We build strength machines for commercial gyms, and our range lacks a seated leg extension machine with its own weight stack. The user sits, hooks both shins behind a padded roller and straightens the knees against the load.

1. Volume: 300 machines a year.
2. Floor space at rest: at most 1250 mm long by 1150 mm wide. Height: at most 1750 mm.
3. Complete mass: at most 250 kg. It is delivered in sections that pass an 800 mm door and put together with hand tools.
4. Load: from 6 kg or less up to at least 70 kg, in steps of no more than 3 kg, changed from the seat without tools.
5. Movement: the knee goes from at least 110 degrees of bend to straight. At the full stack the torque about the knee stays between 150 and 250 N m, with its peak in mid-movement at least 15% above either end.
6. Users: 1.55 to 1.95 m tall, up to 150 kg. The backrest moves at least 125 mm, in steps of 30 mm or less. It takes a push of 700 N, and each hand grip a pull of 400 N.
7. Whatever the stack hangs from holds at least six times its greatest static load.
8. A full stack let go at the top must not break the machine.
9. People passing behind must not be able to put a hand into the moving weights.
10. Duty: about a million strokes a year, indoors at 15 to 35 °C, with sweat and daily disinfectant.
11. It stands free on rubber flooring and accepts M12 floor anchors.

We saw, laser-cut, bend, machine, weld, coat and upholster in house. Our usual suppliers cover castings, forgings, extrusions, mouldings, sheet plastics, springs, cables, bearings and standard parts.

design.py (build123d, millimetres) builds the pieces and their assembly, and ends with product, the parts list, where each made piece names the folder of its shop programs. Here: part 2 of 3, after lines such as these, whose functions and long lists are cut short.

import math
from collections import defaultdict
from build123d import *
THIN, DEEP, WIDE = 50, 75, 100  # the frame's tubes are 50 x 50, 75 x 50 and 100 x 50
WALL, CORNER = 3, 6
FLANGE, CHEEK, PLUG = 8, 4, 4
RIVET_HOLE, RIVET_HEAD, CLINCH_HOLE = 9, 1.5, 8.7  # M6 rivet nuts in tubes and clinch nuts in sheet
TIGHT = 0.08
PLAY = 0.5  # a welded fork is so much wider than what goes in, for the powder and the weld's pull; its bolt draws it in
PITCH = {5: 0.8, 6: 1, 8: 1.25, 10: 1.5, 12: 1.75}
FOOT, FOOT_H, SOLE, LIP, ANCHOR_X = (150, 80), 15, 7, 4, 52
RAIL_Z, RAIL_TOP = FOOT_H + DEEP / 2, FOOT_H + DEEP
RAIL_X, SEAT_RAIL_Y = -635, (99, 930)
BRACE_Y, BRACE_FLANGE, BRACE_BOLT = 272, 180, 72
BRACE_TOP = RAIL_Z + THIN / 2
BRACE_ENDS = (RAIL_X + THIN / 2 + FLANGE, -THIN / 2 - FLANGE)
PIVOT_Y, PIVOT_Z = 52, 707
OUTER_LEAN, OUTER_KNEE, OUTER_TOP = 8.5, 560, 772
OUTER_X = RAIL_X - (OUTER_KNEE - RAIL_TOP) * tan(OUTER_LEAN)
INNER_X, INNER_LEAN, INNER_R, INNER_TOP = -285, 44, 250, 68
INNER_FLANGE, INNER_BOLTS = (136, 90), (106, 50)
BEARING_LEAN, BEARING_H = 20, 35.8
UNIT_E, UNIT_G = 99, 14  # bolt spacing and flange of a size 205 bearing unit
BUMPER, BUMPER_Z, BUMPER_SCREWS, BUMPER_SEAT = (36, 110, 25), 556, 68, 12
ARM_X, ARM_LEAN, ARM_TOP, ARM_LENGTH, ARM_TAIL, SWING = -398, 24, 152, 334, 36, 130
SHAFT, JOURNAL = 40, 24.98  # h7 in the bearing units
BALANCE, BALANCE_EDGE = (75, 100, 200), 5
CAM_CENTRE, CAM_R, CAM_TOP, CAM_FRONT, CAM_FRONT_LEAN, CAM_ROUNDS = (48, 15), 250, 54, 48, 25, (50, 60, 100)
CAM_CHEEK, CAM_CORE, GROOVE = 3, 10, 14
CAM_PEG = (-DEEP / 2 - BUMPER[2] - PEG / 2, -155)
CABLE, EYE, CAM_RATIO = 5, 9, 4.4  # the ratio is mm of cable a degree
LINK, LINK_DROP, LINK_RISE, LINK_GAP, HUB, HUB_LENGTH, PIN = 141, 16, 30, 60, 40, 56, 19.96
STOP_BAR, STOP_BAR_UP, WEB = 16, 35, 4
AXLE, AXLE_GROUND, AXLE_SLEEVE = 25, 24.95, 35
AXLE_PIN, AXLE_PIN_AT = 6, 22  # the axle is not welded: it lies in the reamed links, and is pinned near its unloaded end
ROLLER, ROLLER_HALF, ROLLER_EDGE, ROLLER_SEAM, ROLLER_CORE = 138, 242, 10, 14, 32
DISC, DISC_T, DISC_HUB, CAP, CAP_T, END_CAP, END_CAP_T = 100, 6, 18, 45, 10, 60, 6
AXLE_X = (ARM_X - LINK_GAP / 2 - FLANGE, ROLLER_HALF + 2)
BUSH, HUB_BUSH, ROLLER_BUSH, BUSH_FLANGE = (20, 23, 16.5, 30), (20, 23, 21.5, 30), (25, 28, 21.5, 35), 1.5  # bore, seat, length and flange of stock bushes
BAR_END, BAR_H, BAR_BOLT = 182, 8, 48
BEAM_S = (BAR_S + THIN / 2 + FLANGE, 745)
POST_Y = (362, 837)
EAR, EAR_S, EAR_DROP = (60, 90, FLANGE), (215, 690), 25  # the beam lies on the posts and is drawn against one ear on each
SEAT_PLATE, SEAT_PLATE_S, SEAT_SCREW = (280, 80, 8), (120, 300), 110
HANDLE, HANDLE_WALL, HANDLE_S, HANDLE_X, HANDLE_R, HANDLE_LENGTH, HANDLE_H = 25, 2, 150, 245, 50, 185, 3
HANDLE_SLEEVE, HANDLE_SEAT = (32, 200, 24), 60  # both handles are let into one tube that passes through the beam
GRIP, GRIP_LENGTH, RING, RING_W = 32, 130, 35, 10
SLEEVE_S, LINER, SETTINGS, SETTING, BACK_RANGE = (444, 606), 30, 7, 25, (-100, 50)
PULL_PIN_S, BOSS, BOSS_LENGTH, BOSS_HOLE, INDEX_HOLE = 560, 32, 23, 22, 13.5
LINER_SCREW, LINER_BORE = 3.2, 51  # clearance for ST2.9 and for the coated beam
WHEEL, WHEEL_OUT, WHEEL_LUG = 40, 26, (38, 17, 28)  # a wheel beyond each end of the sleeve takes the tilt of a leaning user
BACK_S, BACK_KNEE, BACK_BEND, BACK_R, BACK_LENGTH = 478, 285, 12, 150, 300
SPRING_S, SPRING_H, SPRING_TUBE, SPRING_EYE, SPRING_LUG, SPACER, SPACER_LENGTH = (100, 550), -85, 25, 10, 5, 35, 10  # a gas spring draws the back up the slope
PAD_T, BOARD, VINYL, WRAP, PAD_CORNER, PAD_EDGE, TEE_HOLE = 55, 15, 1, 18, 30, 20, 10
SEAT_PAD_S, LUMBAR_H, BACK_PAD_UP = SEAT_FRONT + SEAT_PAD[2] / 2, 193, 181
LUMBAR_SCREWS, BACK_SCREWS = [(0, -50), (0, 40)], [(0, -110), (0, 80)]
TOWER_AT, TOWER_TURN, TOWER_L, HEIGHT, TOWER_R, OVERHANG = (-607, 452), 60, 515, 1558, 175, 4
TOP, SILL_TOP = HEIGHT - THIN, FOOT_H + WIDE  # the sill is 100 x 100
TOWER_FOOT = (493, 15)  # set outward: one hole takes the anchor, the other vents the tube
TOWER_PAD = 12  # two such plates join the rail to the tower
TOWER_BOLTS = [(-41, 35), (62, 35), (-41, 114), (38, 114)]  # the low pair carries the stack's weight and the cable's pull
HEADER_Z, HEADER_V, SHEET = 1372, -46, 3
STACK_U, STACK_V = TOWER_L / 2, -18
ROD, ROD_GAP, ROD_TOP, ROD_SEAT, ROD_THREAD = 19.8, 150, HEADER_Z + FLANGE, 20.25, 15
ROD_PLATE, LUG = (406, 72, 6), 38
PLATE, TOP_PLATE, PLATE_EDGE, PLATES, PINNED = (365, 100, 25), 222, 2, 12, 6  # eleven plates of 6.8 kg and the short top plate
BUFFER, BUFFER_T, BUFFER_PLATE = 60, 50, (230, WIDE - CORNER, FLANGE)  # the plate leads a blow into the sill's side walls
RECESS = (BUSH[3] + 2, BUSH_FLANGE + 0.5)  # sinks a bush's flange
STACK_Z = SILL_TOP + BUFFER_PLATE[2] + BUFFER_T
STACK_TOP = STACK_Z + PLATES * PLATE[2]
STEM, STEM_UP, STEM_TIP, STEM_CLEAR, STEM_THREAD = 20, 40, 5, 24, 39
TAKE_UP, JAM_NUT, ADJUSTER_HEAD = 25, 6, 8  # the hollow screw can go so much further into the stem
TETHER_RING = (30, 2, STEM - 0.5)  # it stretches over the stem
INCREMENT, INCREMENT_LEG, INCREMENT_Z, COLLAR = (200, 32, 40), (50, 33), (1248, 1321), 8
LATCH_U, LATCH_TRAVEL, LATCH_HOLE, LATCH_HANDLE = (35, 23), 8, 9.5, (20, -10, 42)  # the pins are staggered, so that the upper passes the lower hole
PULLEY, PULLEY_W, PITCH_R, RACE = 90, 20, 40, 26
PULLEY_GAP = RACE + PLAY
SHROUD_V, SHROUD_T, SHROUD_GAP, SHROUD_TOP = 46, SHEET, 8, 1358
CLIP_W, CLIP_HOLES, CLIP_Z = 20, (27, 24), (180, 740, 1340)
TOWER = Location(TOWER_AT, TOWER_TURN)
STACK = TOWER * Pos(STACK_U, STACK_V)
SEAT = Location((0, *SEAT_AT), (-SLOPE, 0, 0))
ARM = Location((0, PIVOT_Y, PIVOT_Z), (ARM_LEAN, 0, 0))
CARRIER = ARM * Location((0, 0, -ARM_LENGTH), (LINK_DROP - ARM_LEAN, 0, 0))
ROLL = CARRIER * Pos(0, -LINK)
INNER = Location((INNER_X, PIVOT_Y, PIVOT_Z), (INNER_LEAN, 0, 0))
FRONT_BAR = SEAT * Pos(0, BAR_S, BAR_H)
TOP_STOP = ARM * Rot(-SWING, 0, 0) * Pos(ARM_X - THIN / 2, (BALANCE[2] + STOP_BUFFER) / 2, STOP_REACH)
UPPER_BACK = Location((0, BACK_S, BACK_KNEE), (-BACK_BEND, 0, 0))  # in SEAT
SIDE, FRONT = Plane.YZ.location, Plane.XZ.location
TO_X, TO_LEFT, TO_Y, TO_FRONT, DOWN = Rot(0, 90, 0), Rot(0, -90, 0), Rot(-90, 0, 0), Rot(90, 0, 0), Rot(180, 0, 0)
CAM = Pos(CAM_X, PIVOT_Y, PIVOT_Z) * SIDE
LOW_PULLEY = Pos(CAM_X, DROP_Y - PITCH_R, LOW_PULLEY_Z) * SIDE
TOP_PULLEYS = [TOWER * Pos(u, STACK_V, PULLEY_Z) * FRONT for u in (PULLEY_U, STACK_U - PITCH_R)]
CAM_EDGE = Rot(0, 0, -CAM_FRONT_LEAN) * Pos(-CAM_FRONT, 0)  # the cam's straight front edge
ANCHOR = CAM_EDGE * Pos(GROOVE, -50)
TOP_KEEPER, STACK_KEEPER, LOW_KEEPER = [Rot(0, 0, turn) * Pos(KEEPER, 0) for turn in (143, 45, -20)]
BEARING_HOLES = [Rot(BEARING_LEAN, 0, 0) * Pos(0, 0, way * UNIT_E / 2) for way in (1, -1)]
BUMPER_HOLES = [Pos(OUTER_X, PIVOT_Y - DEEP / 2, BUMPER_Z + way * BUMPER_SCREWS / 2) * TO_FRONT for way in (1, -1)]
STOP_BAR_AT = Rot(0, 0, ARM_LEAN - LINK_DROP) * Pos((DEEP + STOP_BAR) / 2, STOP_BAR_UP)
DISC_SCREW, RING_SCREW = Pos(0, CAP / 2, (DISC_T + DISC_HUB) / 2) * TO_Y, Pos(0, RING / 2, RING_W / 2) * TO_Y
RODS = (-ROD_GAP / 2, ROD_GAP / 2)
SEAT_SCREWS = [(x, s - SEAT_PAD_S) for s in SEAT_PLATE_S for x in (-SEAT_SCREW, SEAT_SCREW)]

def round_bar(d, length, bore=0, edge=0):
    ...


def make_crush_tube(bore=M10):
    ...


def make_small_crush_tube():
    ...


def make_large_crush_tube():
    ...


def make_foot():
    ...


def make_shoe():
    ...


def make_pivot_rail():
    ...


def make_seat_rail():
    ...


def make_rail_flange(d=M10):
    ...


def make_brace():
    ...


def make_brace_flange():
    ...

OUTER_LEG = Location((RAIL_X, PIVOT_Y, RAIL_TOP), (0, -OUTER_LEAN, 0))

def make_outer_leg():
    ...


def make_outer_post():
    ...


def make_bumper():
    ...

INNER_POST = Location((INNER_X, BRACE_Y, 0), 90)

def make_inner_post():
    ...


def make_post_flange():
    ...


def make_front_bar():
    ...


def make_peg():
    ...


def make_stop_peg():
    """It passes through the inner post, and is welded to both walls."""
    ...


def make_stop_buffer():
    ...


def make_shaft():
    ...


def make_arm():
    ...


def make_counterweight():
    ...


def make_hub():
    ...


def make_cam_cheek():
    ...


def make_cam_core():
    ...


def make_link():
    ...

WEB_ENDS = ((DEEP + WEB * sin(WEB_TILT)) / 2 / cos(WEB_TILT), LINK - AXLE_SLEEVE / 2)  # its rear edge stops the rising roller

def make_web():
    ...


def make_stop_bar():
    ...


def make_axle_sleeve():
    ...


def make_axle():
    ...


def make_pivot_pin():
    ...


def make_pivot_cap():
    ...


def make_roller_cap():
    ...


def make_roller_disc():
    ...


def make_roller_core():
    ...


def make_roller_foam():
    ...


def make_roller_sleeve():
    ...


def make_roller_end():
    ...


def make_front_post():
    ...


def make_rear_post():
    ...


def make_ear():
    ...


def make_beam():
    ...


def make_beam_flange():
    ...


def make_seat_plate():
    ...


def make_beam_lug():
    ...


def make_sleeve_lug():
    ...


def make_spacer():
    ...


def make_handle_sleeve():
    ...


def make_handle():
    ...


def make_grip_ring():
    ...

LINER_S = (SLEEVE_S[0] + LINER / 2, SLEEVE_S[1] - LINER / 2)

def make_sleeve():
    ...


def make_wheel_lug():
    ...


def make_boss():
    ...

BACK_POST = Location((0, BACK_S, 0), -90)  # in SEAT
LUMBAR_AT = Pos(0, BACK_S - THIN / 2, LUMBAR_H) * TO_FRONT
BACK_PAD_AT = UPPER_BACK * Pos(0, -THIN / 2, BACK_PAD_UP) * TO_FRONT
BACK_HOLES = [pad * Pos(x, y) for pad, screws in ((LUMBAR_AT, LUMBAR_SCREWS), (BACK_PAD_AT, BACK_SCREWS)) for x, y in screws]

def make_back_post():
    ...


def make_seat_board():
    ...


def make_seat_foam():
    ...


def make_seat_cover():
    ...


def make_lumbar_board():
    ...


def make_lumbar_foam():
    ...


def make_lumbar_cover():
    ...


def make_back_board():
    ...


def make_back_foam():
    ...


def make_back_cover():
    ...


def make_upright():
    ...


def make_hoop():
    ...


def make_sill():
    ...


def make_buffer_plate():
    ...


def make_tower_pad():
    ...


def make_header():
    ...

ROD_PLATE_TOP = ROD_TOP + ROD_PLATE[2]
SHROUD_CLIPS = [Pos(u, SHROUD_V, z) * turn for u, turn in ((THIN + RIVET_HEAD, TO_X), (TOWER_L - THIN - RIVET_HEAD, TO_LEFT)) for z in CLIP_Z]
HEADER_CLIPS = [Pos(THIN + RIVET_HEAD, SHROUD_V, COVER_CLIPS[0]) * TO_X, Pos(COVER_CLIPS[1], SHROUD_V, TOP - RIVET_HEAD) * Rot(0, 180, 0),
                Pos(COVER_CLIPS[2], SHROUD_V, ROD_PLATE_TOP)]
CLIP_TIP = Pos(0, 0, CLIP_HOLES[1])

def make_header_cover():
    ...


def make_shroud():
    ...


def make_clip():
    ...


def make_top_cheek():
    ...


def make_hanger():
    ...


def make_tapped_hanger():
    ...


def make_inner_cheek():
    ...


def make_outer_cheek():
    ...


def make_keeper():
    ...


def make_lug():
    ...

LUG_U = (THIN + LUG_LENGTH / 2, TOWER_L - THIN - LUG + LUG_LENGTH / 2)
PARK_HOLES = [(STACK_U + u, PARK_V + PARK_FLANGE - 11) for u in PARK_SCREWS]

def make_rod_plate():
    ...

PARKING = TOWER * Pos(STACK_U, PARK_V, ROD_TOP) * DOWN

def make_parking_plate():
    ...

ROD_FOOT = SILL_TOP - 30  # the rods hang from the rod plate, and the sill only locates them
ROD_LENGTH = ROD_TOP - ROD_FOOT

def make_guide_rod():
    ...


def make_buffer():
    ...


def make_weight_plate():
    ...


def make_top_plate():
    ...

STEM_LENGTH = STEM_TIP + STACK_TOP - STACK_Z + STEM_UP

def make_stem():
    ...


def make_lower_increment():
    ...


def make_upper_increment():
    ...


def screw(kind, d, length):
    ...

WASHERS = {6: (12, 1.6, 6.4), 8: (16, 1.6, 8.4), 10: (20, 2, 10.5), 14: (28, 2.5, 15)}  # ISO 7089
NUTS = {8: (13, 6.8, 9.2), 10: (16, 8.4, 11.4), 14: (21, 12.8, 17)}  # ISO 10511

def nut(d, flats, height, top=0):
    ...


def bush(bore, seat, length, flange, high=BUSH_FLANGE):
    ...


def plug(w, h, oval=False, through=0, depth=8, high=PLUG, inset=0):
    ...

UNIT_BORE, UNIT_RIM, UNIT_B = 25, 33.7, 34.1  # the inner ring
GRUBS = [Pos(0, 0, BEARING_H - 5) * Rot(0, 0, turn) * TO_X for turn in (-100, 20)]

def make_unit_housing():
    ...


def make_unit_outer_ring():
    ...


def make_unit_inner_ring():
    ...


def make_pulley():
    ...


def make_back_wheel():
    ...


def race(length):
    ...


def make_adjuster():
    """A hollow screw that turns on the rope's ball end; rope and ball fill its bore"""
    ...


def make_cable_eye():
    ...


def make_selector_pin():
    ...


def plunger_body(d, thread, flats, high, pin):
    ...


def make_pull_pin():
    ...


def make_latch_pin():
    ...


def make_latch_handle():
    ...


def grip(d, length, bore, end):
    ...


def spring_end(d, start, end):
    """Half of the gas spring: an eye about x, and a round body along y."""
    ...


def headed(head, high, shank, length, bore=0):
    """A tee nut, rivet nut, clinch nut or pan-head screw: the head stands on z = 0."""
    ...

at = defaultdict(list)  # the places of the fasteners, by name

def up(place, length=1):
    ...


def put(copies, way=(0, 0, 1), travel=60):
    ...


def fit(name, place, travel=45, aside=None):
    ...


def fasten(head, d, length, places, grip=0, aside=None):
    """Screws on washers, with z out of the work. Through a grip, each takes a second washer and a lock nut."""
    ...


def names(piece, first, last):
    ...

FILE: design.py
def copies(steps, groups):
    return [copy for step in steps for name in step["put"] for copy in (copies(groups[name[1:]], groups) if name[0] == "@" else [name])]


if __name__ == "__main__":
    FEET = [Pos(RAIL_X, 60), Pos(0, 160), Pos(0, 878), TOWER * Location(TOWER_FOOT, 90)]
    PIVOT = Pos(0, PIVOT_Y, PIVOT_Z)
    BEARINGS = [Pos(x - THIN / 2, 0) * PIVOT * Rot(BEARING_LEAN, 0, 0) * TO_LEFT * Rot(0, 0, 180) for x in (OUTER_X, INNER_X)]
    FORK = CARRIER * Pos(ARM_X, 0) * SIDE
    FORK_FACES = [FORK * turn * Pos(0, 0, LINK_GAP / 2 + FLANGE) for turn in (Location(), DOWN)]
    HUB_FACES = [FORK * turn * Pos(0, 0, HUB_LENGTH / 2) for turn in (Location(), DOWN)]
    DISC_AT, CAP_AT = ROLL * Pos(-AXLE_X[1], 0) * TO_LEFT, ROLL * Pos(AXLE_X[1], 0) * TO_X
    GRIPS = [SEAT * Pos(way * HANDLE_X, HANDLE_S + HANDLE_LENGTH - GRIP_LENGTH, HANDLE_H) * TO_Y for way in (1, -1)]
    EYES = [SEAT * Pos(0, s, SPRING_H) for s in SPRING_S]
    LUG_X = -SPRING_EYE / 2 - SPACER_LENGTH - SPRING_LUG
    PULL_PIN = SEAT * Pos(DEEP / 2 + BOSS_LENGTH, PULL_PIN_S) * TO_X
    WHEELS = [SEAT * Pos(0, s) * SIDE * Rot(0, 0, turn) * Pos(WHEEL_OUT, (THIN + WHEEL) / 2 + 0.1) for s, turn in zip(SLEEVE_S, (180, 0))]
    PADS = {"Seat": SEAT * Pos(0, SEAT_PAD_S, THIN / 2 + SEAT_PLATE[2]), "Lumbar": SEAT * LUMBAR_AT, "Back": SEAT * BACK_PAD_AT}
    PAD_SCREWS = {"Seat": SEAT_SCREWS, "Lumbar": LUMBAR_SCREWS, "Back": BACK_SCREWS}
    LEVELS = [STACK * Pos(0, 0, STACK_Z + k * PLATE[2]) for k in range(PLATES)]
    INCREMENTS = [STACK * Pos(0, 0, z) * FRONT * Rot(0, 0, turn) for z, turn in zip(INCREMENT_Z, (0, 180))]
    INCREMENT_SEATS = [*[Pos(u, -INCREMENT[1] / 2) * TO_FRONT for u in RODS], Pos(RODS[1], INCREMENT[1] / 2 + INCREMENT_LEG[1]) * TO_Y]
    LATCHES = [STACK * Pos(u, -INCREMENT[2] / 2, z) * FRONT for u, z in zip(LATCH_U, INCREMENT_Z)]
    SELECTOR = LEVELS[-PINNED] * Pos(0, -PLATE[1] / 2, PLATE[2] / 2) * FRONT
    STEM_TOP = STACK * Pos(0, 0, STACK_TOP + STEM_UP)
    PULLEYS, CLIPS = [*TOP_PULLEYS, LOW_PULLEY], [TOWER * clip for clip in SHROUD_CLIPS + HEADER_CLIPS]
    CHEEK_FACE, CAM_FACE = Pos(0, 0, PULLEY_GAP / 2 + CHEEK), Pos(0, 0, CAM_CORE / 2 + CAM_CHEEK)
    RAIL_BOLTS = [Pos(x, BRACE_Y + way * BRACE_BOLT, RAIL_Z) * turn * Pos(0, 0, THIN / 2) for x, turn in ((RAIL_X, TO_LEFT), (0, TO_X)) for way in (-1, 1)]
    POST_BOLTS = [Pos(INNER_X, BRACE_Y, BRACE_TOP) * place for place in GridLocations(*INNER_BOLTS, 2, 2).locations]
    BAR_BOLTS = [FRONT_BAR * Pos(way * BAR_BOLT, -THIN / 2) * TO_FRONT for way in (-1, 1)]
    EAR_BOLTS = [SEAT * Pos(THIN / 2, s) * TO_X for s in EAR_S]
    BACK_BOLTS = [SEAT * place * Pos(0, 0, -THIN) * DOWN for place in BACK_HOLES]
    FLANGE_BOLTS = [TOWER * Pos(-2 * TOWER_PAD, v, z) * TO_LEFT for v, z in TOWER_BOLTS]
    RIGHT, LEFT, BELOW = (1, 0, 0), (-1, 0, 0), (0, 0, -1)
    AHEAD, BEHIND, NEAR, FAR = TOWER * TO_LEFT, TOWER * TO_X, TOWER * TO_FRONT, TOWER * TO_Y

    def pulley(k, way, keeper):
        return [put(f"Pulley-{k}, Pulley race-{k}", way, 130), fit("Keeper", PULLEYS[k - 1] * keeper * Pos(0, 0, -RACE / 2)) | {"from": up(way), "travel": 60},
                *fasten("button", 10, 55, [PULLEYS[k - 1] * place * CHEEK_FACE for place in (Location(), keeper)], PULLEY_GAP + 2 * CHEEK)]

    def lined(bolts, name="Crush tube"):
        return [fit(name, place * Pos(0, 0, -THIN), THIN + 5) for place in bolts]

    def bearing(side, k, x):
        bolts = [Pos(x + THIN / 2, 0) * PIVOT * place * TO_X for place in BEARING_HOLES]
        return [*lined(bolts, "Large crush tube"), put(f"{side} bearing housing-1, Bearing outer ring-{k}, Bearing inner ring-{k}", LEFT),
                *fasten("hexagon", 14, 90, bolts, THIN + UNIT_G)]

    def clipped(first, last):
        laid = []
        for k, clip in enumerate(CLIPS[first:last], first + 1):
            length = 12 if k == len(CLIPS) else 20  # the last clip stands on the tapped rod plate
            laid += [put(f"@clip {k}", clip, 10), *fasten("button", 6, length, [clip * Pos(0, -CLIP_HOLES[0], SHEET)])]
        return laid

    def covered(first, last, sheet, t):
        return [put(sheet, FAR), *fasten("button", 6, 16, [clip * CLIP_TIP * Pos(0, t) * TO_Y for clip in CLIPS[first:last]])]

    groups = {
        "pivot frame": [
            put("Pivot rail-1"), *lined(RAIL_BOLTS[:2]), put("Foot-1", BELOW), put("Rail flange-1", BEHIND), put("Outer leg-1"), put("Outer post-1"), *bearing("Outer", 1, OUTER_X),
            put("Shoe-1", BELOW), fit("Plug 75x50", Pos(RAIL_X, PLUG, RAIL_Z) * TO_FRONT), fit("Plug 75x50", Pos(OUTER_X, PIVOT_Y, OUTER_TOP)),
            *[fit("Rivet nut", place) for place in BUMPER_HOLES], put("Bumper-1", (0, -1, 0)), *fasten("button", 6, 25, [place * Pos(0, 0, BUMPER_SEAT) for place in BUMPER_HOLES])],
        "brace": [put("Brace-1"), *lined(POST_BOLTS), put("Brace flange-1", LEFT), put("Brace flange-2", RIGHT)],

        "seat frame": [
            put("Seat rail-1"), *lined(RAIL_BOLTS[2:]), put("Foot-2, Foot-3", BELOW), put("Front post-1, Rear post-1"), put("Ear-1, Ear-2", LEFT), put("Shoe-2, Shoe-3", BELOW),
            *[fit("Plug 75x50", Pos(0, y, RAIL_Z) * turn) for y, turn in zip(SEAT_RAIL_Y, (TO_FRONT, TO_Y))]],
        "inner post": [
            put("Post flange-1"), put("Inner post-1"), put("Stop peg-1", LEFT), put("Front bar-1", RIGHT), *lined(BAR_BOLTS), *bearing("Inner", 2, INNER_X),
            put("Stop buffer-1", LEFT, 80), put("Post plug-1", INNER), fit("Plug 50x50", FRONT_BAR * Pos(BAR_END, 0) * TO_X)],
        "arm": [
            put("Arm-1"), put("Hub-1", RIGHT, 70), put("Counterweight-1", ARM), put("Shaft-1", LEFT, 120),
            put("Cam cheek-2", LEFT, 170), put("Cam core-1", LEFT, 170), put("Cam cheek-1", LEFT, 170), put("Peg-1", LEFT),
            *[fit("Hub bush", place) for place in HUB_FACES], fit("Plug 75x50", ARM * Pos(ARM_X, 0, -ARM_LENGTH - ARM_TAIL) * DOWN),
            put("Cable eye-1", CAM * CAM_EDGE * TO_LEFT), *fasten("button", 10, 35, [CAM * ANCHOR * CAM_FACE], CAM_CORE + 2 * CAM_CHEEK)],
        "carrier": [
            put("Link-1"), put("Axle sleeve-1", RIGHT), put("Web-1", CARRIER), put("Link-2", RIGHT), put("Stop bar-1", LEFT, 90), put("Axle-1", RIGHT, 90), put("Axle pin-1", CARRIER)],
        # The foam is moulded round its core, not slid on
        "roller": [
            put("Roller core-1"), put("Roller foam-1", RIGHT, 500), put("Roller sleeve-1", RIGHT, 500), put("Roller end-1", RIGHT), put("Roller end-2", LEFT),
            *[fit("Roller bush", ROLL * turn * Pos(0, 0, ROLLER_HALF)) for turn in (TO_X, TO_LEFT)]],

        "back": [
            put("Sleeve-1"), put("Back post-1", SEAT), *lined(BACK_BOLTS, "Small crush tube"), put("Boss-1", RIGHT), put("Sleeve lug-1", SEAT * DOWN),
            *[fit("Wheel lug", wheel * Pos(0, 0, z)) | {"from": [math.copysign(1, z), 0, 0]} for wheel in WHEELS for z in (DEEP / 2, -DEEP / 2 - CHEEK)],
            fit("Plug 75x50", SEAT * UPPER_BACK * Location((0, 0, BACK_LENGTH), 90)),
            *[fit("Liner", SEAT * Pos(0, s) * turn, 40) for s, turn in zip(SLEEVE_S, (TO_FRONT, TO_Y))],
            *[fit("Liner screw", SEAT * Pos(0, s) * turn * Pos(0, 0, DEEP / 2)) for s in LINER_S for turn in (TO_X, TO_LEFT)],
            *[put(f"Back wheel-{k}, Back wheel race-{k}", wheel * TO_Y) for k, wheel in enumerate(WHEELS, 1)],
            *fasten("button", 10, 100, [wheel * Pos(0, 0, DEEP / 2 + CHEEK) for wheel in WHEELS], DEEP + 2 * CHEEK)],
        "beam": [
            put("Beam-1"), *lined(EAR_BOLTS), put("Handle sleeve-1", RIGHT, 140), put("Handle-1", RIGHT, 70), put("Handle-2", LEFT, 70),
            put("Beam flange-1", SEAT * TO_FRONT), put("Seat plate-1, Seat plate-2", SEAT), put("Beam lug-1", SEAT * DOWN),
            *[step for place in GRIPS for step in (
                fit("Grip ring", place * Pos(0, 0, -RING_W), 150), fit("M5x5 set screw", place * Pos(0, 0, -RING_W) * RING_SCREW, 8), fit("Grip", place, 140))],
            put("@back", SEAT * TO_Y, 320), fit("Plug 50x50", SEAT * Pos(0, BEAM_S[1]) * TO_Y), put("Pull pin body-1, Pull pin-1", RIGHT)],
        # A cover is drawn over its foam and folded under the board
        **{f"{pad} pad": [put(f"{pad} board-1"), *[fit("Tee nut", place * Pos(x, y, BOARD)) for x, y in PAD_SCREWS[pad]], put(f"{pad} foam-1", place), put(f"{pad} cover-1", place)]
           for pad, place in PADS.items()},
        **{f"plate {k + 1}": [put(f"Weight plate-{k + 1}"), *[fit("Bush", level * Pos(u, 0, PLATE[2] - RECESS[1])) for u in RODS]] for k, level in enumerate(LEVELS[:-1])},
        "top plate": [
            put("Top plate-1"), *[fit("Top bush", LEVELS[-1] * Pos(u, 0, PLATE[2])) for u in RODS], put("Stem-1", BELOW, 70), put("Spring pin-1", NEAR, 90),
            put("Tether ring-1"), put("Jam nut-1"), put("Cable adjuster-1")],
        **{f"increment {k + 1}": [
            put(f"{which} increment-1"), *[fit(name, INCREMENTS[k] * seat) for name, seat in zip((pair, pair, "Bush"), INCREMENT_SEATS)]]
           for k, (which, pair) in enumerate((("Lower", "Bush"), ("Upper", "Collar bush")))},
        # On site the rods stand tilted in the sill, and the plates go over them one by one
        "stack": [
            put("Guide rod-1, Guide rod-2"), put("Buffer-1, Buffer-2", BELOW, 100), *[put(f"@plate {k + 1}", travel=ROD_LENGTH) for k in range(PLATES - 1)],
            put("@top plate", travel=ROD_LENGTH), put("@increment 1", travel=200), put("@increment 2", travel=200)],
        "tower": [
            put("Sill-1"), put("Buffer plate-1"), put("Upright-1", AHEAD), put("Hoop-1", BEHIND), put("Foot-4", BELOW), put("Tower pad-1", AHEAD), put("Top cheek-1, Top cheek-2", AHEAD),
            put("Inner cheek-1, Outer cheek-1", AHEAD), put("Hanger-1, Tapped hanger-1", BELOW), put("Lug-1, Lug-2", FAR, 100), put("Header-1", NEAR),
            put("Shoe-4", BELOW), put("Tube foot-1", BELOW), fit("Plug 100x50", TOWER * Pos(-OVERHANG, 0, TOP + THIN / 2) * TO_LEFT),
            *[fit("Rivet nut", clip * Pos(0, -CLIP_HOLES[0], -RIVET_HEAD)) for clip in CLIPS[:-1]], *pulley(1, AHEAD, TOP_KEEPER), *pulley(3, DOWN, LOW_KEEPER)],
        **{f"clip {k}": [fit("Clip", clip), fit("Clinch nut", clip * CLIP_TIP * Pos(0, -SHEET) * TO_FRONT)] for k, clip in enumerate(CLIPS, 1)},
    }
    steps = {
        "frame": [
            put("@pivot frame"), put("@brace", RIGHT), put("@seat frame", RIGHT),
            *fasten("button", 10, 80, RAIL_BOLTS, THIN + FLANGE),
            put("@arm", RIGHT, 140), {"put": ["@inner post"], "path": [[45, 0, 0], [0, 0, 700]]},
            *fasten("button", 10, 80, [place * Pos(0, 0, FLANGE) for place in POST_BOLTS], THIN + FLANGE),
            {"put": ["@carrier"], "path": [up(ARM * DOWN, 100), up(ARM * TO_FRONT, 400)]}, put("Pivot pin-1", RIGHT, 80)],
        "grubs": [fit("M6x6 set screw", unit * grub * Pos(0, 0, JOURNAL / 2 + 6), 20) for unit in BEARINGS for grub in GRUBS],
        "caps": [step for place in FORK_FACES for step in (fit("Pivot cap", place), *fasten("countersunk", 8, 20, [place * Pos(0, 0, CAP_T)]))],
        "disc": [put("Roller disc-1", RIGHT, 520), fit("M6x10 set screw", DISC_AT * DISC_SCREW * Pos(0, 0, (AXLE_GROUND - CAP) / 2 + 10)), put("@roller", RIGHT, 520),
                 put("Roller cap-1", RIGHT), *fasten("countersunk", 8, 20, [CAP_AT * Pos(0, 0, END_CAP_T)])],
        "seat": [
            put("@beam", SEAT, 200), *fasten("button", 10, 80, BAR_BOLTS, THIN + FLANGE, SEAT * DOWN),
            *fasten("button", 10, 80, EAR_BOLTS, THIN + EAR[2])],
        "spring": [
            {"put": ["Gas spring tube-1", "Gas spring rod-1"], "path": [[1, 0, 0], up(SEAT * TO_FRONT, 420)]}, put("Spacer-1, Spacer-2", SEAT * DOWN),
            *fasten("button", 10, 45, [eye * Pos(LUG_X, 0) * TO_LEFT for eye in EYES], SPRING_EYE / 2 - LUG_X)],
        "seat pad": [put("@Seat pad", SEAT), *fasten("hexagon", 8, 25, [PADS["Seat"] * Pos(x, y, -SEAT_PLATE[2]) * DOWN for x, y in SEAT_SCREWS])],
        "back pads": [put("@Lumbar pad", PADS["Lumbar"]), put("@Back pad", PADS["Back"]), *fasten("hexagon", 8, 70, BACK_BOLTS)],
        "tower": [
            put("@tower", BEHIND, 200), *fasten("hexagon", 10, 25, FLANGE_BOLTS[:1], aside=TOWER), *fasten("hexagon", 10, 25, FLANGE_BOLTS[1:]), *clipped(0, 6),
            {"put": ["@stack"], "path": [[0, 0, STACK_Z - BUFFER_T - ROD_FOOT + 2], up(FAR, 200)]}, put("Rod plate-1", FAR, 120),
            *fasten("hexagon", 8, 16, [TOWER * Pos(u, v, ROD_PLATE_TOP) for u, v in [(STACK_U + u, STACK_V) for u in RODS] + [(u, 0) for u in LUG_U]], aside=FAR),
            *[put(f"Latch body-{k}, Latch pin-{k}, Latch handle-{k}", NEAR) for k in (1, 2)],
            put("Parking plate-1", FAR), *fasten("hexagon", 8, 30, [TOWER * Pos(u, v, ROD_PLATE_TOP) for u, v in PARK_HOLES], ROD_PLATE[2] + SHEET, FAR),
            {"put": ["Pulley-2", "Pulley race-2"], "path": [up(BEHIND, 108), up(FAR, 120)]},
            {"put": fit("Keeper", PULLEYS[1] * STACK_KEEPER * Pos(0, 0, -RACE / 2))["put"], "path": [up(BEHIND, 40), up(FAR, 120)]},
            *[fit("M10x40 button screw", PULLEYS[1] * place * DOWN * CHEEK_FACE) for place in (Location(), STACK_KEEPER)],
            put("Selector pin-1", NEAR, 100), *clipped(6, 9), *covered(6, 9, "Header cover-1", SHEET), *covered(0, 6, "Shroud-1", SHROUD_T)],
    }

    def each(name, part):
        return [place * part for place in at[name]]

    foot, shoe, ear, weight_plate, sheave = make_foot(), make_shoe(), make_ear(), make_weight_plate(), make_pulley()
    assembly = Compound(children=[
        Pos(RAIL_X, 0, RAIL_Z) * TO_Y * make_pivot_rail(),  # Pivot rail-1
        Pos(0, 0, RAIL_Z) * TO_Y * make_seat_rail(),  # Seat rail-1
        *[place * Pos(0, 0, SOLE) * foot for place in FEET],  # Foot
        *[place * shoe for place in FEET],  # Shoe
        TOWER * Pos(-2 * TOWER_PAD, 0) * SIDE * make_rail_flange(),  # Rail flange-1
        Pos(0, BRACE_Y, RAIL_Z) * TO_X * make_brace(),  # Brace-1
        *[Pos(x, BRACE_Y, RAIL_Z) * SIDE * make_brace_flange() for x in (BRACE_ENDS[0] - FLANGE, BRACE_ENDS[1])],  # Brace flange
        OUTER_LEG * make_outer_leg(),  # Outer leg-1
        Pos(OUTER_X, 0) * PIVOT * make_outer_post(),  # Outer post-1
        Pos(OUTER_X, PIVOT_Y - DEEP / 2, BUMPER_Z) * TO_FRONT * make_bumper(),  # Bumper-1
        Pos(INNER_X, BRACE_Y, BRACE_TOP) * make_post_flange(),  # Post flange-1
        INNER_POST * make_inner_post(),  # Inner post-1
        INNER * Pos(0, 0, INNER_TOP) * plug(THIN, DEEP, oval=True),  # Post plug-1
        FRONT_BAR * TO_X * make_front_bar(),  # Front bar-1
        BEARINGS[0] * make_unit_housing(),  # Outer bearing housing-1
        BEARINGS[1] * make_unit_housing(),  # Inner bearing housing-1
        *[place * make_unit_outer_ring() for place in BEARINGS],  # Bearing outer ring
        *[place * make_unit_inner_ring() for place in BEARINGS],  # Bearing inner ring
        PIVOT * TO_X * make_shaft(),  # Shaft-1
        ARM * Pos(ARM_X, 0) * make_arm(),  # Arm-1
        ARM * Pos(ARM_X, 0, ARM_TOP + BALANCE[1] / 2) * TO_Y * Pos(0, 0, -BALANCE[2] / 2) * make_counterweight(),  # Counterweight-1
        HUB_FACES[0] * DOWN * make_hub(),  # Hub-1
        *[CAM * Pos(0, 0, z) * make_cam_cheek() for z in (-CAM_CORE / 2 - CAM_CHEEK, CAM_CORE / 2)],  # Cam cheek
        CAM * Pos(0, 0, -CAM_CORE / 2) * make_cam_core(),  # Cam core-1
        CAM * Pos(*CAM_PEG) * CAM_FACE * DOWN * make_peg(),  # Peg-1
        TOP_STOP * TO_X * make_stop_peg(),  # Stop peg-1
        TOP_STOP * TO_X * make_stop_buffer(),  # Stop buffer-1
        CAM * ANCHOR * make_cable_eye(),  # Cable eye-1
        *[FORK * Pos(0, 0, z) * make_link() for z in (-LINK_GAP / 2 - FLANGE, LINK_GAP / 2)],  # Link
        CARRIER * Pos(ARM_X, -sum(WEB_ENDS) / 2, -WEB / 2) * make_web(),  # Web-1
        FORK * STOP_BAR_AT * Pos(0, 0, -LINK_GAP / 2 - FLANGE) * make_stop_bar(),  # Stop bar-1
        FORK * Pos(-LINK, 0, -LINK_GAP / 2) * make_axle_sleeve(),  # Axle sleeve-1
        ROLL * Pos(AXLE_X[0], 0) * TO_X * make_axle(),  # Axle-1
        ROLL * Pos(AXLE_X[0] + AXLE_PIN_AT, 0, -AXLE_SLEEVE / 2) * round_bar(AXLE_PIN, AXLE_SLEEVE, 4, 0.5),  # Axle pin-1
        FORK_FACES[0] * DOWN * make_pivot_pin(),  # Pivot pin-1
        *each("Hub bush", bush(*HUB_BUSH)),  # Hub bush
        *each("Pivot cap", make_pivot_cap()),  # Pivot cap
        DISC_AT * make_roller_disc(),  # Roller disc-1
        CAP_AT * make_roller_cap(),  # Roller cap-1
        ROLL * Pos(-ROLLER_HALF, 0) * TO_X * make_roller_core(),  # Roller core-1
        ROLL * TO_X * make_roller_foam(),  # Roller foam-1
        ROLL * Pos(ROLLER_SEAM - ROLLER_HALF, 0) * TO_X * make_roller_sleeve(),  # Roller sleeve-1
        *[ROLL * turn * make_roller_end() for turn in (TO_X, TO_LEFT)],  # Roller end
        *each("Roller bush", bush(*ROLLER_BUSH)),  # Roller bush
        Location((0, POST_Y[0]), 90) * make_front_post(),  # Front post-1
        Location((0, POST_Y[1]), 90) * make_rear_post(),  # Rear post-1
        *[SEAT * Pos(-THIN / 2 - EAR[2], s, -EAR_DROP) * SIDE * ear for s in EAR_S],  # Ear
        SEAT * TO_Y * make_beam(),  # Beam-1
        SEAT * Pos(0, BEAM_S[0]) * FRONT * make_beam_flange(),  # Beam flange-1
        *[SEAT * Pos(0, s, THIN / 2) * make_seat_plate() for s in SEAT_PLATE_S],  # Seat plate

        SEAT * Pos(-HANDLE_SLEEVE[1] / 2, HANDLE_S, HANDLE_H) * TO_X * make_handle_sleeve(),  # Handle sleeve-1
        *[SEAT * Pos(0, HANDLE_S, HANDLE_H) * Plane((0, 0, 0), (0, -1, 0), way).location * make_handle() for way in (RIGHT, LEFT)],  # Handle
        *each("Grip ring", make_grip_ring()),  # Grip ring
        *each("Grip", grip(GRIP, GRIP_LENGTH, HANDLE - 0.8, 5)),  # Grip
        EYES[0] * Pos(LUG_X, 0) * SIDE * make_beam_lug(),  # Beam lug-1
        EYES[1] * Pos(LUG_X, 0) * SIDE * make_sleeve_lug(),  # Sleeve lug-1
        *[eye * Pos(-SPRING_EYE / 2, 0) * TO_LEFT * make_spacer() for eye in EYES],  # Spacer
        EYES[0] * spring_end(10, 15, 260),  # Gas spring rod-1
        EYES[1] * Rot(0, 0, 180) * spring_end(SPRING_TUBE, 20, 270),  # Gas spring tube-1
        SEAT * TO_Y * make_sleeve(),  # Sleeve-1
        *each("Liner", plug(DEEP, DEEP, through=LINER_BORE, depth=LINER, inset=1)),  # Liner
        *each("Wheel lug", make_wheel_lug()),  # Wheel lug
        *[place * make_back_wheel() for place in WHEELS],  # Back wheel
        *[place * race(DEEP - PLAY) for place in WHEELS],  # Back wheel race
        PULL_PIN * DOWN * make_boss(),  # Boss-1

        PULL_PIN * plunger_body(20, 33, 22, 10, 12),  # Pull pin body-1
        PULL_PIN * make_pull_pin(),  # Pull pin-1
        SEAT * BACK_POST * make_back_post(),  # Back post-1
        PADS["Seat"] * make_seat_board(),  # Seat board-1
        PADS["Seat"] * make_seat_foam(),  # Seat foam-1
        PADS["Seat"] * make_seat_cover(),  # Seat cover-1
        PADS["Lumbar"] * make_lumbar_board(),  # Lumbar board-1
        PADS["Lumbar"] * make_lumbar_foam(),  # Lumbar foam-1
        PADS["Lumbar"] * make_lumbar_cover(),  # Lumbar cover-1
        PADS["Back"] * make_back_board(),  # Back board-1
        PADS["Back"] * make_back_foam(),  # Back foam-1
        PADS["Back"] * make_back_cover(),  # Back cover-1
        TOWER * Pos(THIN / 2, 0) * make_upright(),  # Upright-1
        TOWER * Pos(TOWER_L - THIN / 2, 0) * make_hoop(),  # Hoop-1
        TOWER * Pos(0, 0, SILL_TOP - WIDE / 2) * TO_X * make_sill(),  # Sill-1
        TOWER * Pos(STACK_U, -CORNER / 2, SILL_TOP) * make_buffer_plate(),  # Buffer plate-1
        TOWER * Pos(THIN / 2, 0, FOOT_H + PLUG) * DOWN * plug(THIN, WIDE, high=FOOT_H + PLUG),  # Tube foot-1
        TOWER * Pos(-TOWER_PAD, 0) * SIDE * make_tower_pad(),  # Tower pad-1
        TOWER * Pos(0, HEADER_V + SHEET) * FRONT * make_header(),  # Header-1
        TOWER * Pos(0, SHROUD_V + SHEET) * FRONT * make_header_cover(),  # Header cover-1
        TOWER * Pos(0, SHROUD_V + SHROUD_T) * FRONT * make_shroud(),  # Shroud-1
        *each("Clip", make_clip()),  # Clip
        *[PULLEYS[0] * Pos(0, 0, z) * make_top_cheek() for z in (PULLEY_GAP / 2, -PULLEY_GAP / 2 - CHEEK)],  # Top cheek
        PULLEYS[1] * Pos(0, 0, -PULLEY_GAP / 2 - CHEEK) * make_hanger(),  # Hanger-1
        PULLEYS[1] * Pos(0, 0, PULLEY_GAP / 2) * make_tapped_hanger(),  # Tapped hanger-1
        PULLEYS[2] * Pos(0, 0, PULLEY_GAP / 2) * make_inner_cheek(),  # Inner cheek-1
        PULLEYS[2] * Pos(0, 0, -PULLEY_GAP / 2 - CHEEK) * make_outer_cheek(),  # Outer cheek-1
        *[place * sheave for place in PULLEYS],  # Pulley
        *[place * race(RACE) for place in PULLEYS],  # Pulley race
        *each("Keeper", make_keeper()),  # Keeper
        *[TOWER * Pos(u, 0, HEADER_Z) * make_lug() for u in LUG_U],  # Lug
        TOWER * Pos(0, 0, ROD_TOP) * make_rod_plate(),  # Rod plate-1
        PARKING * make_parking_plate(),  # Parking plate-1
        *[STACK * Pos(u, 0, ROD_FOOT) * make_guide_rod() for u in RODS],  # Guide rod
        *[STACK * Pos(u, 0, STACK_Z - BUFFER_T) * make_buffer() for u in RODS],  # Buffer
        *[level * weight_plate for level in LEVELS[:-1]],  # Weight plate
        LEVELS[-1] * make_top_plate(),  # Top plate-1
        LEVELS[0] * Pos(0, 0, -STEM_TIP) * make_stem(),  # Stem-1
        LEVELS[-1] * Pos(0, -30, PLATE[2] / 2) * TO_Y * round_bar(10, 60, 6.5, 0.8),  # Spring pin-1
        STEM_TOP * nut(12, 18, JAM_NUT),  # Jam nut-1
        STEM_TOP * make_adjuster(),  # Cable adjuster-1
        SELECTOR * make_selector_pin(),  # Selector pin-1
        STACK * Pos(0, 0, STACK_TOP) * round_bar(*TETHER_RING),  # Tether ring-1
        INCREMENTS[0] * make_lower_increment(),  # Lower increment-1
        INCREMENTS[1] * make_upper_increment(),  # Upper increment-1
        *[place * plunger_body(16, INCREMENT[2], 19, 6, 8) for place in LATCHES],  # Latch body
        *[place * make_latch_pin() for place in LATCHES],  # Latch pin
        *[place * make_latch_handle() for place in LATCHES],  # Latch handle
        *each("Small crush tube", make_small_crush_tube()),  # Small crush tube
        *each("Crush tube", make_crush_tube()),  # Crush tube
        *each("Large crush tube", make_large_crush_tube()),  # Large crush tube
        *each("Bush", bush(*BUSH)),  # Bush
        *each("Top bush", bush(*BUSH)),  # Top bush
        *each("Collar bush", bush(*BUSH, COLLAR)),  # Collar bush
        *each("Plug 50x50", plug(THIN, THIN)),  # Plug 50x50
        *each("Plug 75x50", plug(THIN, DEEP)),  # Plug 75x50
        *each("Plug 100x50", plug(THIN, WIDE)),  # Plug 100x50
        *each("Tee nut", headed(22, 1.5, TEE_HOLE + TIGHT, 9.5, 8)),  # Tee nut
        *each("Rivet nut", headed(13, RIVET_HEAD, RIVET_HOLE + TIGHT, 11, 6)),  # Rivet nut
        *each("Clinch nut", headed(11, 4, CLINCH_HOLE, 0.9, 6)),  # Clinch nut
        *each("Liner screw", headed(5.5, 2.4, 2.9, 9.5)),  # Liner screw
        *each("M5x5 set screw", screw("ISO4026", 5, 5)),  # M5x5 set screw
        *each("M6x6 set screw", screw("ISO4026", 6, 6)),  # M6x6 set screw
        *each("M6x10 set screw", screw("ISO4026", 6, 10)),  # M6x10 set screw
        *each("M6x12 button screw", screw("ISO7380", 6, 12)),  # M6x12 button screw
        *each("M6x16 button screw", screw("ISO7380", 6, 16)),  # M6x16 button screw
        *each("M6x20 button screw", screw("ISO7380", 6, 20)),  # M6x20 button screw
        *each("M6x25 button screw", screw("ISO7380", 6, 25)),  # M6x25 button screw
        *each("M10x35 button screw", screw("ISO7380", 10, 35)),  # M10x35 button screw
        *each("M10x40 button screw", screw("ISO7380", 10, 40)),  # M10x40 button screw
        *each("M10x45 button screw", screw("ISO7380", 10, 45)),  # M10x45 button screw
        *each("M10x55 button screw", screw("ISO7380", 10, 55)),  # M10x55 button screw
        *each("M10x80 button screw", screw("ISO7380", 10, 80)),  # M10x80 button screw
        *each("M10x100 button screw", screw("ISO7380", 10, 100)),  # M10x100 button screw
        *each("M8x16 hexagon screw", screw("ISO4017", 8, 16)),  # M8x16 hexagon screw
        *each("M8x25 hexagon screw", screw("ISO4017", 8, 25)),  # M8x25 hexagon screw
        *each("M8x30 hexagon screw", screw("ISO4017", 8, 30)),  # M8x30 hexagon screw
        *each("M8x70 hexagon screw", screw("ISO4017", 8, 70)),  # M8x70 hexagon screw
        *each("M10x25 hexagon screw", screw("ISO4017", 10, 25)),  # M10x25 hexagon screw
        *each("M14x90 hexagon screw", screw("ISO4017", 14, 90)),  # M14x90 hexagon screw
        *each("M8x20 countersunk screw", screw("ISO10642", 8, 20)),  # M8x20 countersunk screw
        *each("M6 washer", round_bar(*WASHERS[6])),  # M6 washer
        *each("M8 washer", round_bar(*WASHERS[8])),  # M8 washer
        *each("M10 washer", round_bar(*WASHERS[10])),  # M10 washer
        *each("M14 washer", round_bar(*WASHERS[14])),  # M14 washer
        *each("M8 lock nut", nut(8, *NUTS[8])),  # M8 lock nut
        *each("M10 lock nut", nut(10, *NUTS[10])),  # M10 lock nut
        *each("M14 lock nut", nut(14, *NUTS[14])),  # M14 lock nut
    ])

    def made(pieces, material, finish):
        return {name: {"folder": name.lower().replace(" ", "_"), "material": material, "finish": finish} for name in pieces.split(", ")}

    def bought(what, material, finish, grams, **more):
        return {"bought": what, "material": material, "finish": finish, "grams": grams, **more}

    def thread(male, d, pitch, z0, z1, place=Location()):
        return [{"male": male, "d": d, "pitch": pitch, **{end: list((place * Pos(0, 0, z)).position) for end, z in (("from", z0), ("to", z1))}}]

    def join(how, first, others):
        return [[first, other, how] for other in (others.split(", ") if isinstance(others, str) else others)]

    def joint(name, kind, on, place, **more):
        return {"name": name, "type": kind, "on": on, "moves": name, "at": list(place.position), "axis": up(place), **more}

    def group(*wanted):
        return copies([{"put": wanted}], groups)

    def rim(body, place, radius, turn, way=1):
        """A point of the cable on a wheel, with the way it runs there."""
        point = place * Rot(0, 0, turn) * Pos(radius, 0)
        return [body, list(point.position), up(point * TO_Y, way)]

    def repetition(turn):
        spin = math.degrees(turn * CAM_RATIO / PITCH_R)
        return {"move": {"arm": turn, "carrier": turn / 10, "pulley 1": spin, "pulley 2": spin, "pulley 3": -spin}, "seconds": 1.5}

    STEEL, BLACK = "mild steel S235", "black paint"
    HEADS = {"set": "ISO4026", "button": "ISO7380", "hexagon": "ISO4017", "countersunk": "ISO10642", "washer": "ISO7089", "lock": "ISO10511"}
    BEARING_UNIT, PULLEY_UNIT = "two-bolt flange bearing unit, size 205, bore 25, tapped for two M6 grub screws", "cable pulley 90 x 20, bore 10, with sealed ball bearings"
    PULL_PIN_UNIT, LATCH_UNIT = "index plunger M20x1.5, pin 12, travel 12, no rest position", "index plunger M16x1.5 with lever handle, pin 8, travel 8, 20 N"
    WHEEL_UNIT = "nylon track roller 40 x 50, bore 10, with two sealed ball bearings and spacer sleeve"
    SPRING_UNIT, ROPE = "gas traction spring with eyes 10/25, stroke 160, 60 N", "wire rope 7x19, 5 over the jacket, breaking load 9 kN"
    NOSE = CAM_ROUNDS[0] - GROOVE
    NEST = INCREMENT_Z[1] - INCREMENT_Z[0] - INCREMENT[1] - INCREMENT_LEG[1] - BUSH_FLANGE
    DROP = INCREMENT_Z[0] - INCREMENT[1] / 2 - 2 * BUSH_FLANGE - STACK_TOP
    RAISE = ROD_TOP - INCREMENT_Z[1] - INCREMENT[1] / 2 - COLLAR
    product = {
        "name": "Seated leg extension machine",
        "yearly": 300,
        "pieces": {
            **made("Pivot rail, Seat rail, Foot, Rail flange, Brace, Brace flange, Outer leg, Outer post, Post flange, Inner post, Front bar, Arm, Counterweight, Hub, "
                   "Cam cheek, Cam core, Link, Web, Stop bar, Axle sleeve, Front post, Rear post, Ear, Beam, Beam flange, Seat plate, Handle, Beam lug, Sleeve lug, Sleeve, "
                   "Boss, Back post, Upright, Hoop, Sill, Tower pad, Header, Header cover, Shroud, Clip, Top cheek, Hanger, Tapped hanger, Inner cheek, Outer cheek, Lug, Rod plate, "
                   "Handle sleeve, Wheel lug, Buffer plate, Weight plate, Top plate, Lower increment, Upper increment, Small crush tube, Crush tube, Large crush tube", STEEL, BLACK),
            **made("Shaft, Peg, Stop peg", "structural steel S355", BLACK),
            **made("Axle", "alloy steel 42CrMo4", BLACK),
            **made("Pivot pin", "steel C45", "blackened steel"),
            "Stem": made("Stem", "steel C45", "zinc steel")["Stem"] | {"threads": thread(False, 12, PITCH[12], STEM_LENGTH, STEM_LENGTH - STEM_THREAD)},
            **made("Guide rod", "steel C45", "chrome"),
            **made("Parking plate, Roller core", STEEL, "zinc steel"),
            **made("Pivot cap, Roller disc, Grip ring", "aluminium 6061-T6", "aluminium"),
            **made("Roller cap, Keeper, Spacer", "aluminium 6061-T6", "black anodised aluminium"),
            **made("Shoe, Bumper, Buffer, Stop buffer", "rubber NR", "black rubber"),
            **made("Seat board, Lumbar board, Back board", "plywood", "plywood"),
            **made("Seat foam, Lumbar foam, Back foam, Roller foam", "foam", "grey foam"),
            **made("Seat cover, Lumbar cover, Back cover, Roller sleeve, Roller end", "leather", "#26262b plastic"),  # upholstery vinyl
            "Outer bearing housing": bought(BEARING_UNIT, "cast iron", "green paint", 430),
            "Inner bearing housing": bought(BEARING_UNIT, "cast iron", BLACK, 430),
            "Bearing outer ring": bought(BEARING_UNIT, "bearing steel 100Cr6 with rubber seals", "bright steel", 105),
            "Bearing inner ring": bought(BEARING_UNIT, "bearing steel 100Cr6", "bright steel", 86,
                                         threads=[thread(False, 6, 1, UNIT_BORE / 2, UNIT_RIM / 2, grub)[0] for grub in GRUBS]),
            "Pulley": bought(PULLEY_UNIT, "PA6-GF30", "black plastic", 140),
            "Pulley race": bought(PULLEY_UNIT, "bearing steel 100Cr6", "bright steel", 25),
            "Back wheel": bought(WHEEL_UNIT, "PA6", "black plastic", 85),
            "Back wheel race": bought(WHEEL_UNIT, "bearing steel 100Cr6", "bright steel", 70),
            "Pull pin body": bought(PULL_PIN_UNIT, "zinc steel", "zinc steel", 66, threads=thread(True, 20, 1.5, -1, -33)),
            "Pull pin": bought(PULL_PIN_UNIT, "steel pin, blackened, with a pa6 knob", "black", 66),
            "Latch body": bought(LATCH_UNIT, "steel", "blackened steel", 55, threads=thread(True, 16, 1.5, -1, -INCREMENT[2])),
            "Latch pin": bought(LATCH_UNIT, "steel", "blackened steel", 25),
            "Latch handle": bought(LATCH_UNIT, "PA6", "#e09a18 plastic", 12),
            "Gas spring tube": bought(SPRING_UNIT, "steel", BLACK, 380),
            "Gas spring rod": bought(SPRING_UNIT, "steel", "chrome", 170),
            "Selector pin": bought("magnetic weight stack pin 10 x 95", "steel", "zinc steel", 110),
            "Tether ring": bought("rubber ring 30 x 2 for a stem of 20, with coiled tether for a weight stack pin", "rubber", "black rubber", 8),
            "Cable adjuster": bought(f"hollow screw M12 x 45 on {ROPE}", "steel", "zinc steel", 45, threads=thread(True, 12, 1.75, JAM_NUT + TAKE_UP, TAKE_UP - STEM_THREAD)),
            "Cable eye": bought(f"swaged eye, 9 thick, hole 10.5, on {ROPE}", "steel", "zinc steel", 25),
            "Jam nut": {"bought": "ISO4035 M12"},
            "Spring pin": bought("coiled spring pin ISO 8750 10 x 60", "spring steel", "blackened steel", 21),
            "Axle pin": bought("coiled spring pin ISO 8750 6 x 35", "spring steel", "blackened steel", 5),
            "Hub bush": bought("flanged composite bush 20 x 23 x 21.5, flange 30", "mild steel strip with sintered bronze and PTFE lining", "tin-plated steel", 20),
            "Collar bush": bought("guide rod bush 20 x 23 x 23, collar 30 x 8, plastic, ribbed outside", "filled pa6 with solid lubricant", "black plastic", 6),
            "Bush": bought("flanged plain bush 20 x 23 x 16.5, flange 30, plastic, ribbed outside", "filled pa6 with solid lubricant", "black plastic", 3),
            "Top bush": bought("flanged plain bush 20 x 23 x 16.5, flange 30, plastic, ribbed outside", "filled pa6 with solid lubricant", "dark red plastic", 3),
            "Roller bush": bought("flanged plain bush 25 x 28 x 21.5, flange 35, plastic, ribbed outside", "filled pa6 with solid lubricant", "black plastic", 5),
            "Liner": bought("telescope liner for tube 75 x 75 x 3 on tube 50 x 50, with two pilot holes", "PA6", "black plastic", 45),
            "Grip": bought("rubber handle grip 32 x 135 for tube 25, closed end", "rubber", "dark grey rubber", 55),
            "Tube foot": bought("ribbed rubber foot, 19 high, for tube 100 x 50 x 3", "rubber", "black rubber", 120),
            "Post plug": bought("ribbed tube end plug with oval recess for tube 75 x 50 x 3", "LDPE", "black plastic", 20),
            **{f"Plug {size}x50": bought(f"ribbed tube end plug for tube {size} x 50 x 3", "LDPE", "black plastic", size // 4) for size in (THIN, DEEP, WIDE)},
            "Tee nut": bought("four-prong tee nut M8 x 11", "mild steel", "zinc steel", 6, threads=thread(False, 8, 1.25, -9.5, 1.5)),  # prongs left off
            "Rivet nut": bought("knurled rivet nut M6, head 13, grip 0.5 to 3", "mild steel", "zinc steel", 4, threads=thread(False, 6, 1, -4.5, -11)),  # collar left off
            "Clinch nut": {"bought": "CLINCH M6"},
            "Liner screw": {"bought": "TAPPING 2.9x9.5"},
            # Tighten M14 to 50 Nm, M10 to 25 Nm and the pads' M8 to 8 Nm: more would upset the crush tubes or sink the tee nuts
            # Screws without a lock nut go in with medium thread-locking compound; it has no join of its own
            **{name: {"bought": f"{HEADS[name.split()[1]]} {name.split()[0]}", "finish": "zinc steel"} for name in at if name[0] == "M"},
        },
        "bodies": {
            "frame": [],
            "arm": [*group("@arm"), *names("Bearing inner ring", 1, 2), *copies(steps["grubs"], groups)],
            "carrier": [*group("@carrier"), "Pivot pin-1", *[copy for copy in copies(steps["caps"] + steps["disc"], groups) if copy not in group("@roller")]],
            "roller": group("@roller"),
            "back": [*[copy for copy in group("@back") if copy not in names("Back wheel", 1, 2)], *copies(steps["back pads"], groups),
                     "Pull pin body-1", "Gas spring tube-1", "Spacer-2", *copies(steps["spring"][-4:], groups)],
            **{f"back wheel {k}": [f"Back wheel-{k}"] for k in (1, 2)},
            "pull pin": ["Pull pin-1"],
            # The top plate alone is 5 kg, and the pin adds any number of the plates below, up to 80 kg; it is set at the sixth
            "stack": [*group("@top plate", *[f"@plate {k}" for k in range(PLATES - PINNED + 1, PLATES)])],
            "selector": ["Selector pin-1"],
            **{f"increment {k}": [*group(f"@increment {k}"), f"Latch body-{k}"] for k in (1, 2)},
            **{f"latch {k}": [f"Latch pin-{k}", f"Latch handle-{k}"] for k in (1, 2)},
            **{f"pulley {k}": [f"Pulley-{k}"] for k in (1, 2, 3)},
        },
        "joins": [
            # MIG welds, made in jigs before powder coating; the cam's three plates are welded along the top edge, where no cable runs
            *join("weld", "Pivot rail-1", "Foot-1, Rail flange-1, Outer leg-1"), *join("weld", "Outer leg-1", "Outer post-1"),
            *join("weld", "Brace-1", "Brace flange-1, Brace flange-2"),
            *join("weld", "Seat rail-1", "Foot-2, Foot-3, Front post-1, Rear post-1"),
            *join("weld", "Front post-1", "Ear-1"), *join("weld", "Rear post-1", "Ear-2"),
            *join("weld", "Inner post-1", "Post flange-1, Front bar-1, Stop peg-1"),
            *join("weld", "Arm-1", "Hub-1, Counterweight-1, Shaft-1"), *join("weld", "Cam core-1", "Cam cheek-1, Cam cheek-2"),
            *join("weld", "Shaft-1", "Cam cheek-1, Cam cheek-2"), *join("weld", "Peg-1", "Cam cheek-1, Cam cheek-2"),
            *[pair for link in names("Link", 1, 2) for pair in join("weld", link, "Axle sleeve-1, Web-1, Stop bar-1")],
            *join("weld", "Sleeve-1", "Back post-1, Boss-1, Sleeve lug-1"), *join("weld", "Sleeve-1", names("Wheel lug", 1, 4)),

            *join("weld", "Beam-1", "Beam flange-1, Seat plate-1, Seat plate-2, Beam lug-1, Handle sleeve-1"), *join("weld", "Handle sleeve-1", "Handle-1, Handle-2"),
            *join("weld", "Upright-1", "Sill-1, Hoop-1, Tower pad-1, Top cheek-1, Top cheek-2, Inner cheek-1, Outer cheek-1, Lug-1, Header-1"),
            *join("weld", "Hoop-1", "Sill-1, Foot-4, Hanger-1, Tapped hanger-1, Lug-2, Header-1"), *join("weld", "Sill-1", "Buffer plate-1"),
            *[[f"{host}-1", f"Crush tube-{k}", "weld"] for k, host in enumerate(["Pivot rail"] * 2 + ["Brace"] * 4 + ["Seat rail"] * 2 + ["Front bar"] * 2 + ["Beam"] * 2, 1)],
            *join("weld", "Outer post-1", names("Large crush tube", 1, 2)), *join("weld", "Inner post-1", names("Large crush tube", 3, 4)),
            *join("weld", "Back post-1", names("Small crush tube", 1, 4)),
            # The rivet nuts fold a collar behind the wall
            *[[f"{host}-1", f"Rivet nut-{k}", "crimp"] for k, host in enumerate(["Outer post", "Outer leg", *["Upright"] * 3, *["Hoop"] * 3, "Upright", "Hoop"], 1)],
            *[[f"Clip-{k}", f"Clinch nut-{k}", "press"] for k in range(1, len(CLIPS) + 1)],
            # Plugs and bushes are pushed in; the rubber shoes, rings and grips are stretched on
            *[[f"Plug 75x50-{k}", f"{tube_name}-1", "press"] for k, tube_name in enumerate(("Pivot rail", "Outer post", "Seat rail", "Seat rail", "Arm", "Back post"), 1)],
            ["Plug 50x50-1", "Front bar-1", "press"], ["Plug 50x50-2", "Beam-1", "press"], ["Post plug-1", "Inner post-1", "press"],
            ["Tube foot-1", "Upright-1", "press"], ["Plug 100x50-1", "Hoop-1", "press"], ["Stop buffer-1", "Stop peg-1", "press"], ["Tether ring-1", "Stem-1", "press"],
            *[[f"Shoe-{k}", f"Foot-{k}", "press"] for k in (1, 2, 3, 4)], *[[f"Grip-{k}", f"Handle-{k}", "press"] for k in (1, 2)],
            *join("press", "Hub-1", names("Hub bush", 1, 2)), *join("press", "Roller core-1", names("Roller bush", 1, 2)), *join("press", "Sleeve-1", names("Liner", 1, 2)),
            *[[group(f"@{name}")[0], copy, "press"] for name in groups if name.startswith(("plate", "increment")) for copy in group(f"@{name}") if "bush" in copy.lower()],
            *join("press", "Top plate-1", "Top bush-1, Top bush-2, Spring pin-1"), ["Spring pin-1", "Stem-1", "press"], *join("press", "Axle pin-1", "Axle sleeve-1, Axle-1"),
            # The plates lie on each other; those above the pin lie on the pinned one
            *[[f"Weight plate-{k + 1}", f"Weight plate-{k}", "rests"] for k in range(1, PLATES - 1) if k != PLATES - PINNED],
            ["Top plate-1", f"Weight plate-{PLATES - 1}", "rests"],  # the cable lifts it off by the pin's play before the plates follow
            *join("rests", "Weight plate-1", "Buffer-1, Buffer-2"), *[[f"Buffer-{k}", "Buffer plate-1", "rests"] for k in (1, 2)],
            # The foam is glued on, the covers are stapled under the boards, and the tee nuts are hammered in by their prongs
            *[pair for pad in PADS for pair in join("glue", f"{pad} board-1", f"{pad} foam-1, {pad} cover-1")],
            *[[copy, f"{pad} board-1", "press"] for pad in PADS for copy in group(f"@{pad} pad") if copy.startswith("Tee nut")],
            ["Roller foam-1", "Roller core-1", "overmould"], *join("glue", "Roller foam-1", "Roller end-1, Roller end-2"), *join("sew", "Roller sleeve-1", "Roller end-1, Roller end-2"),
        ],
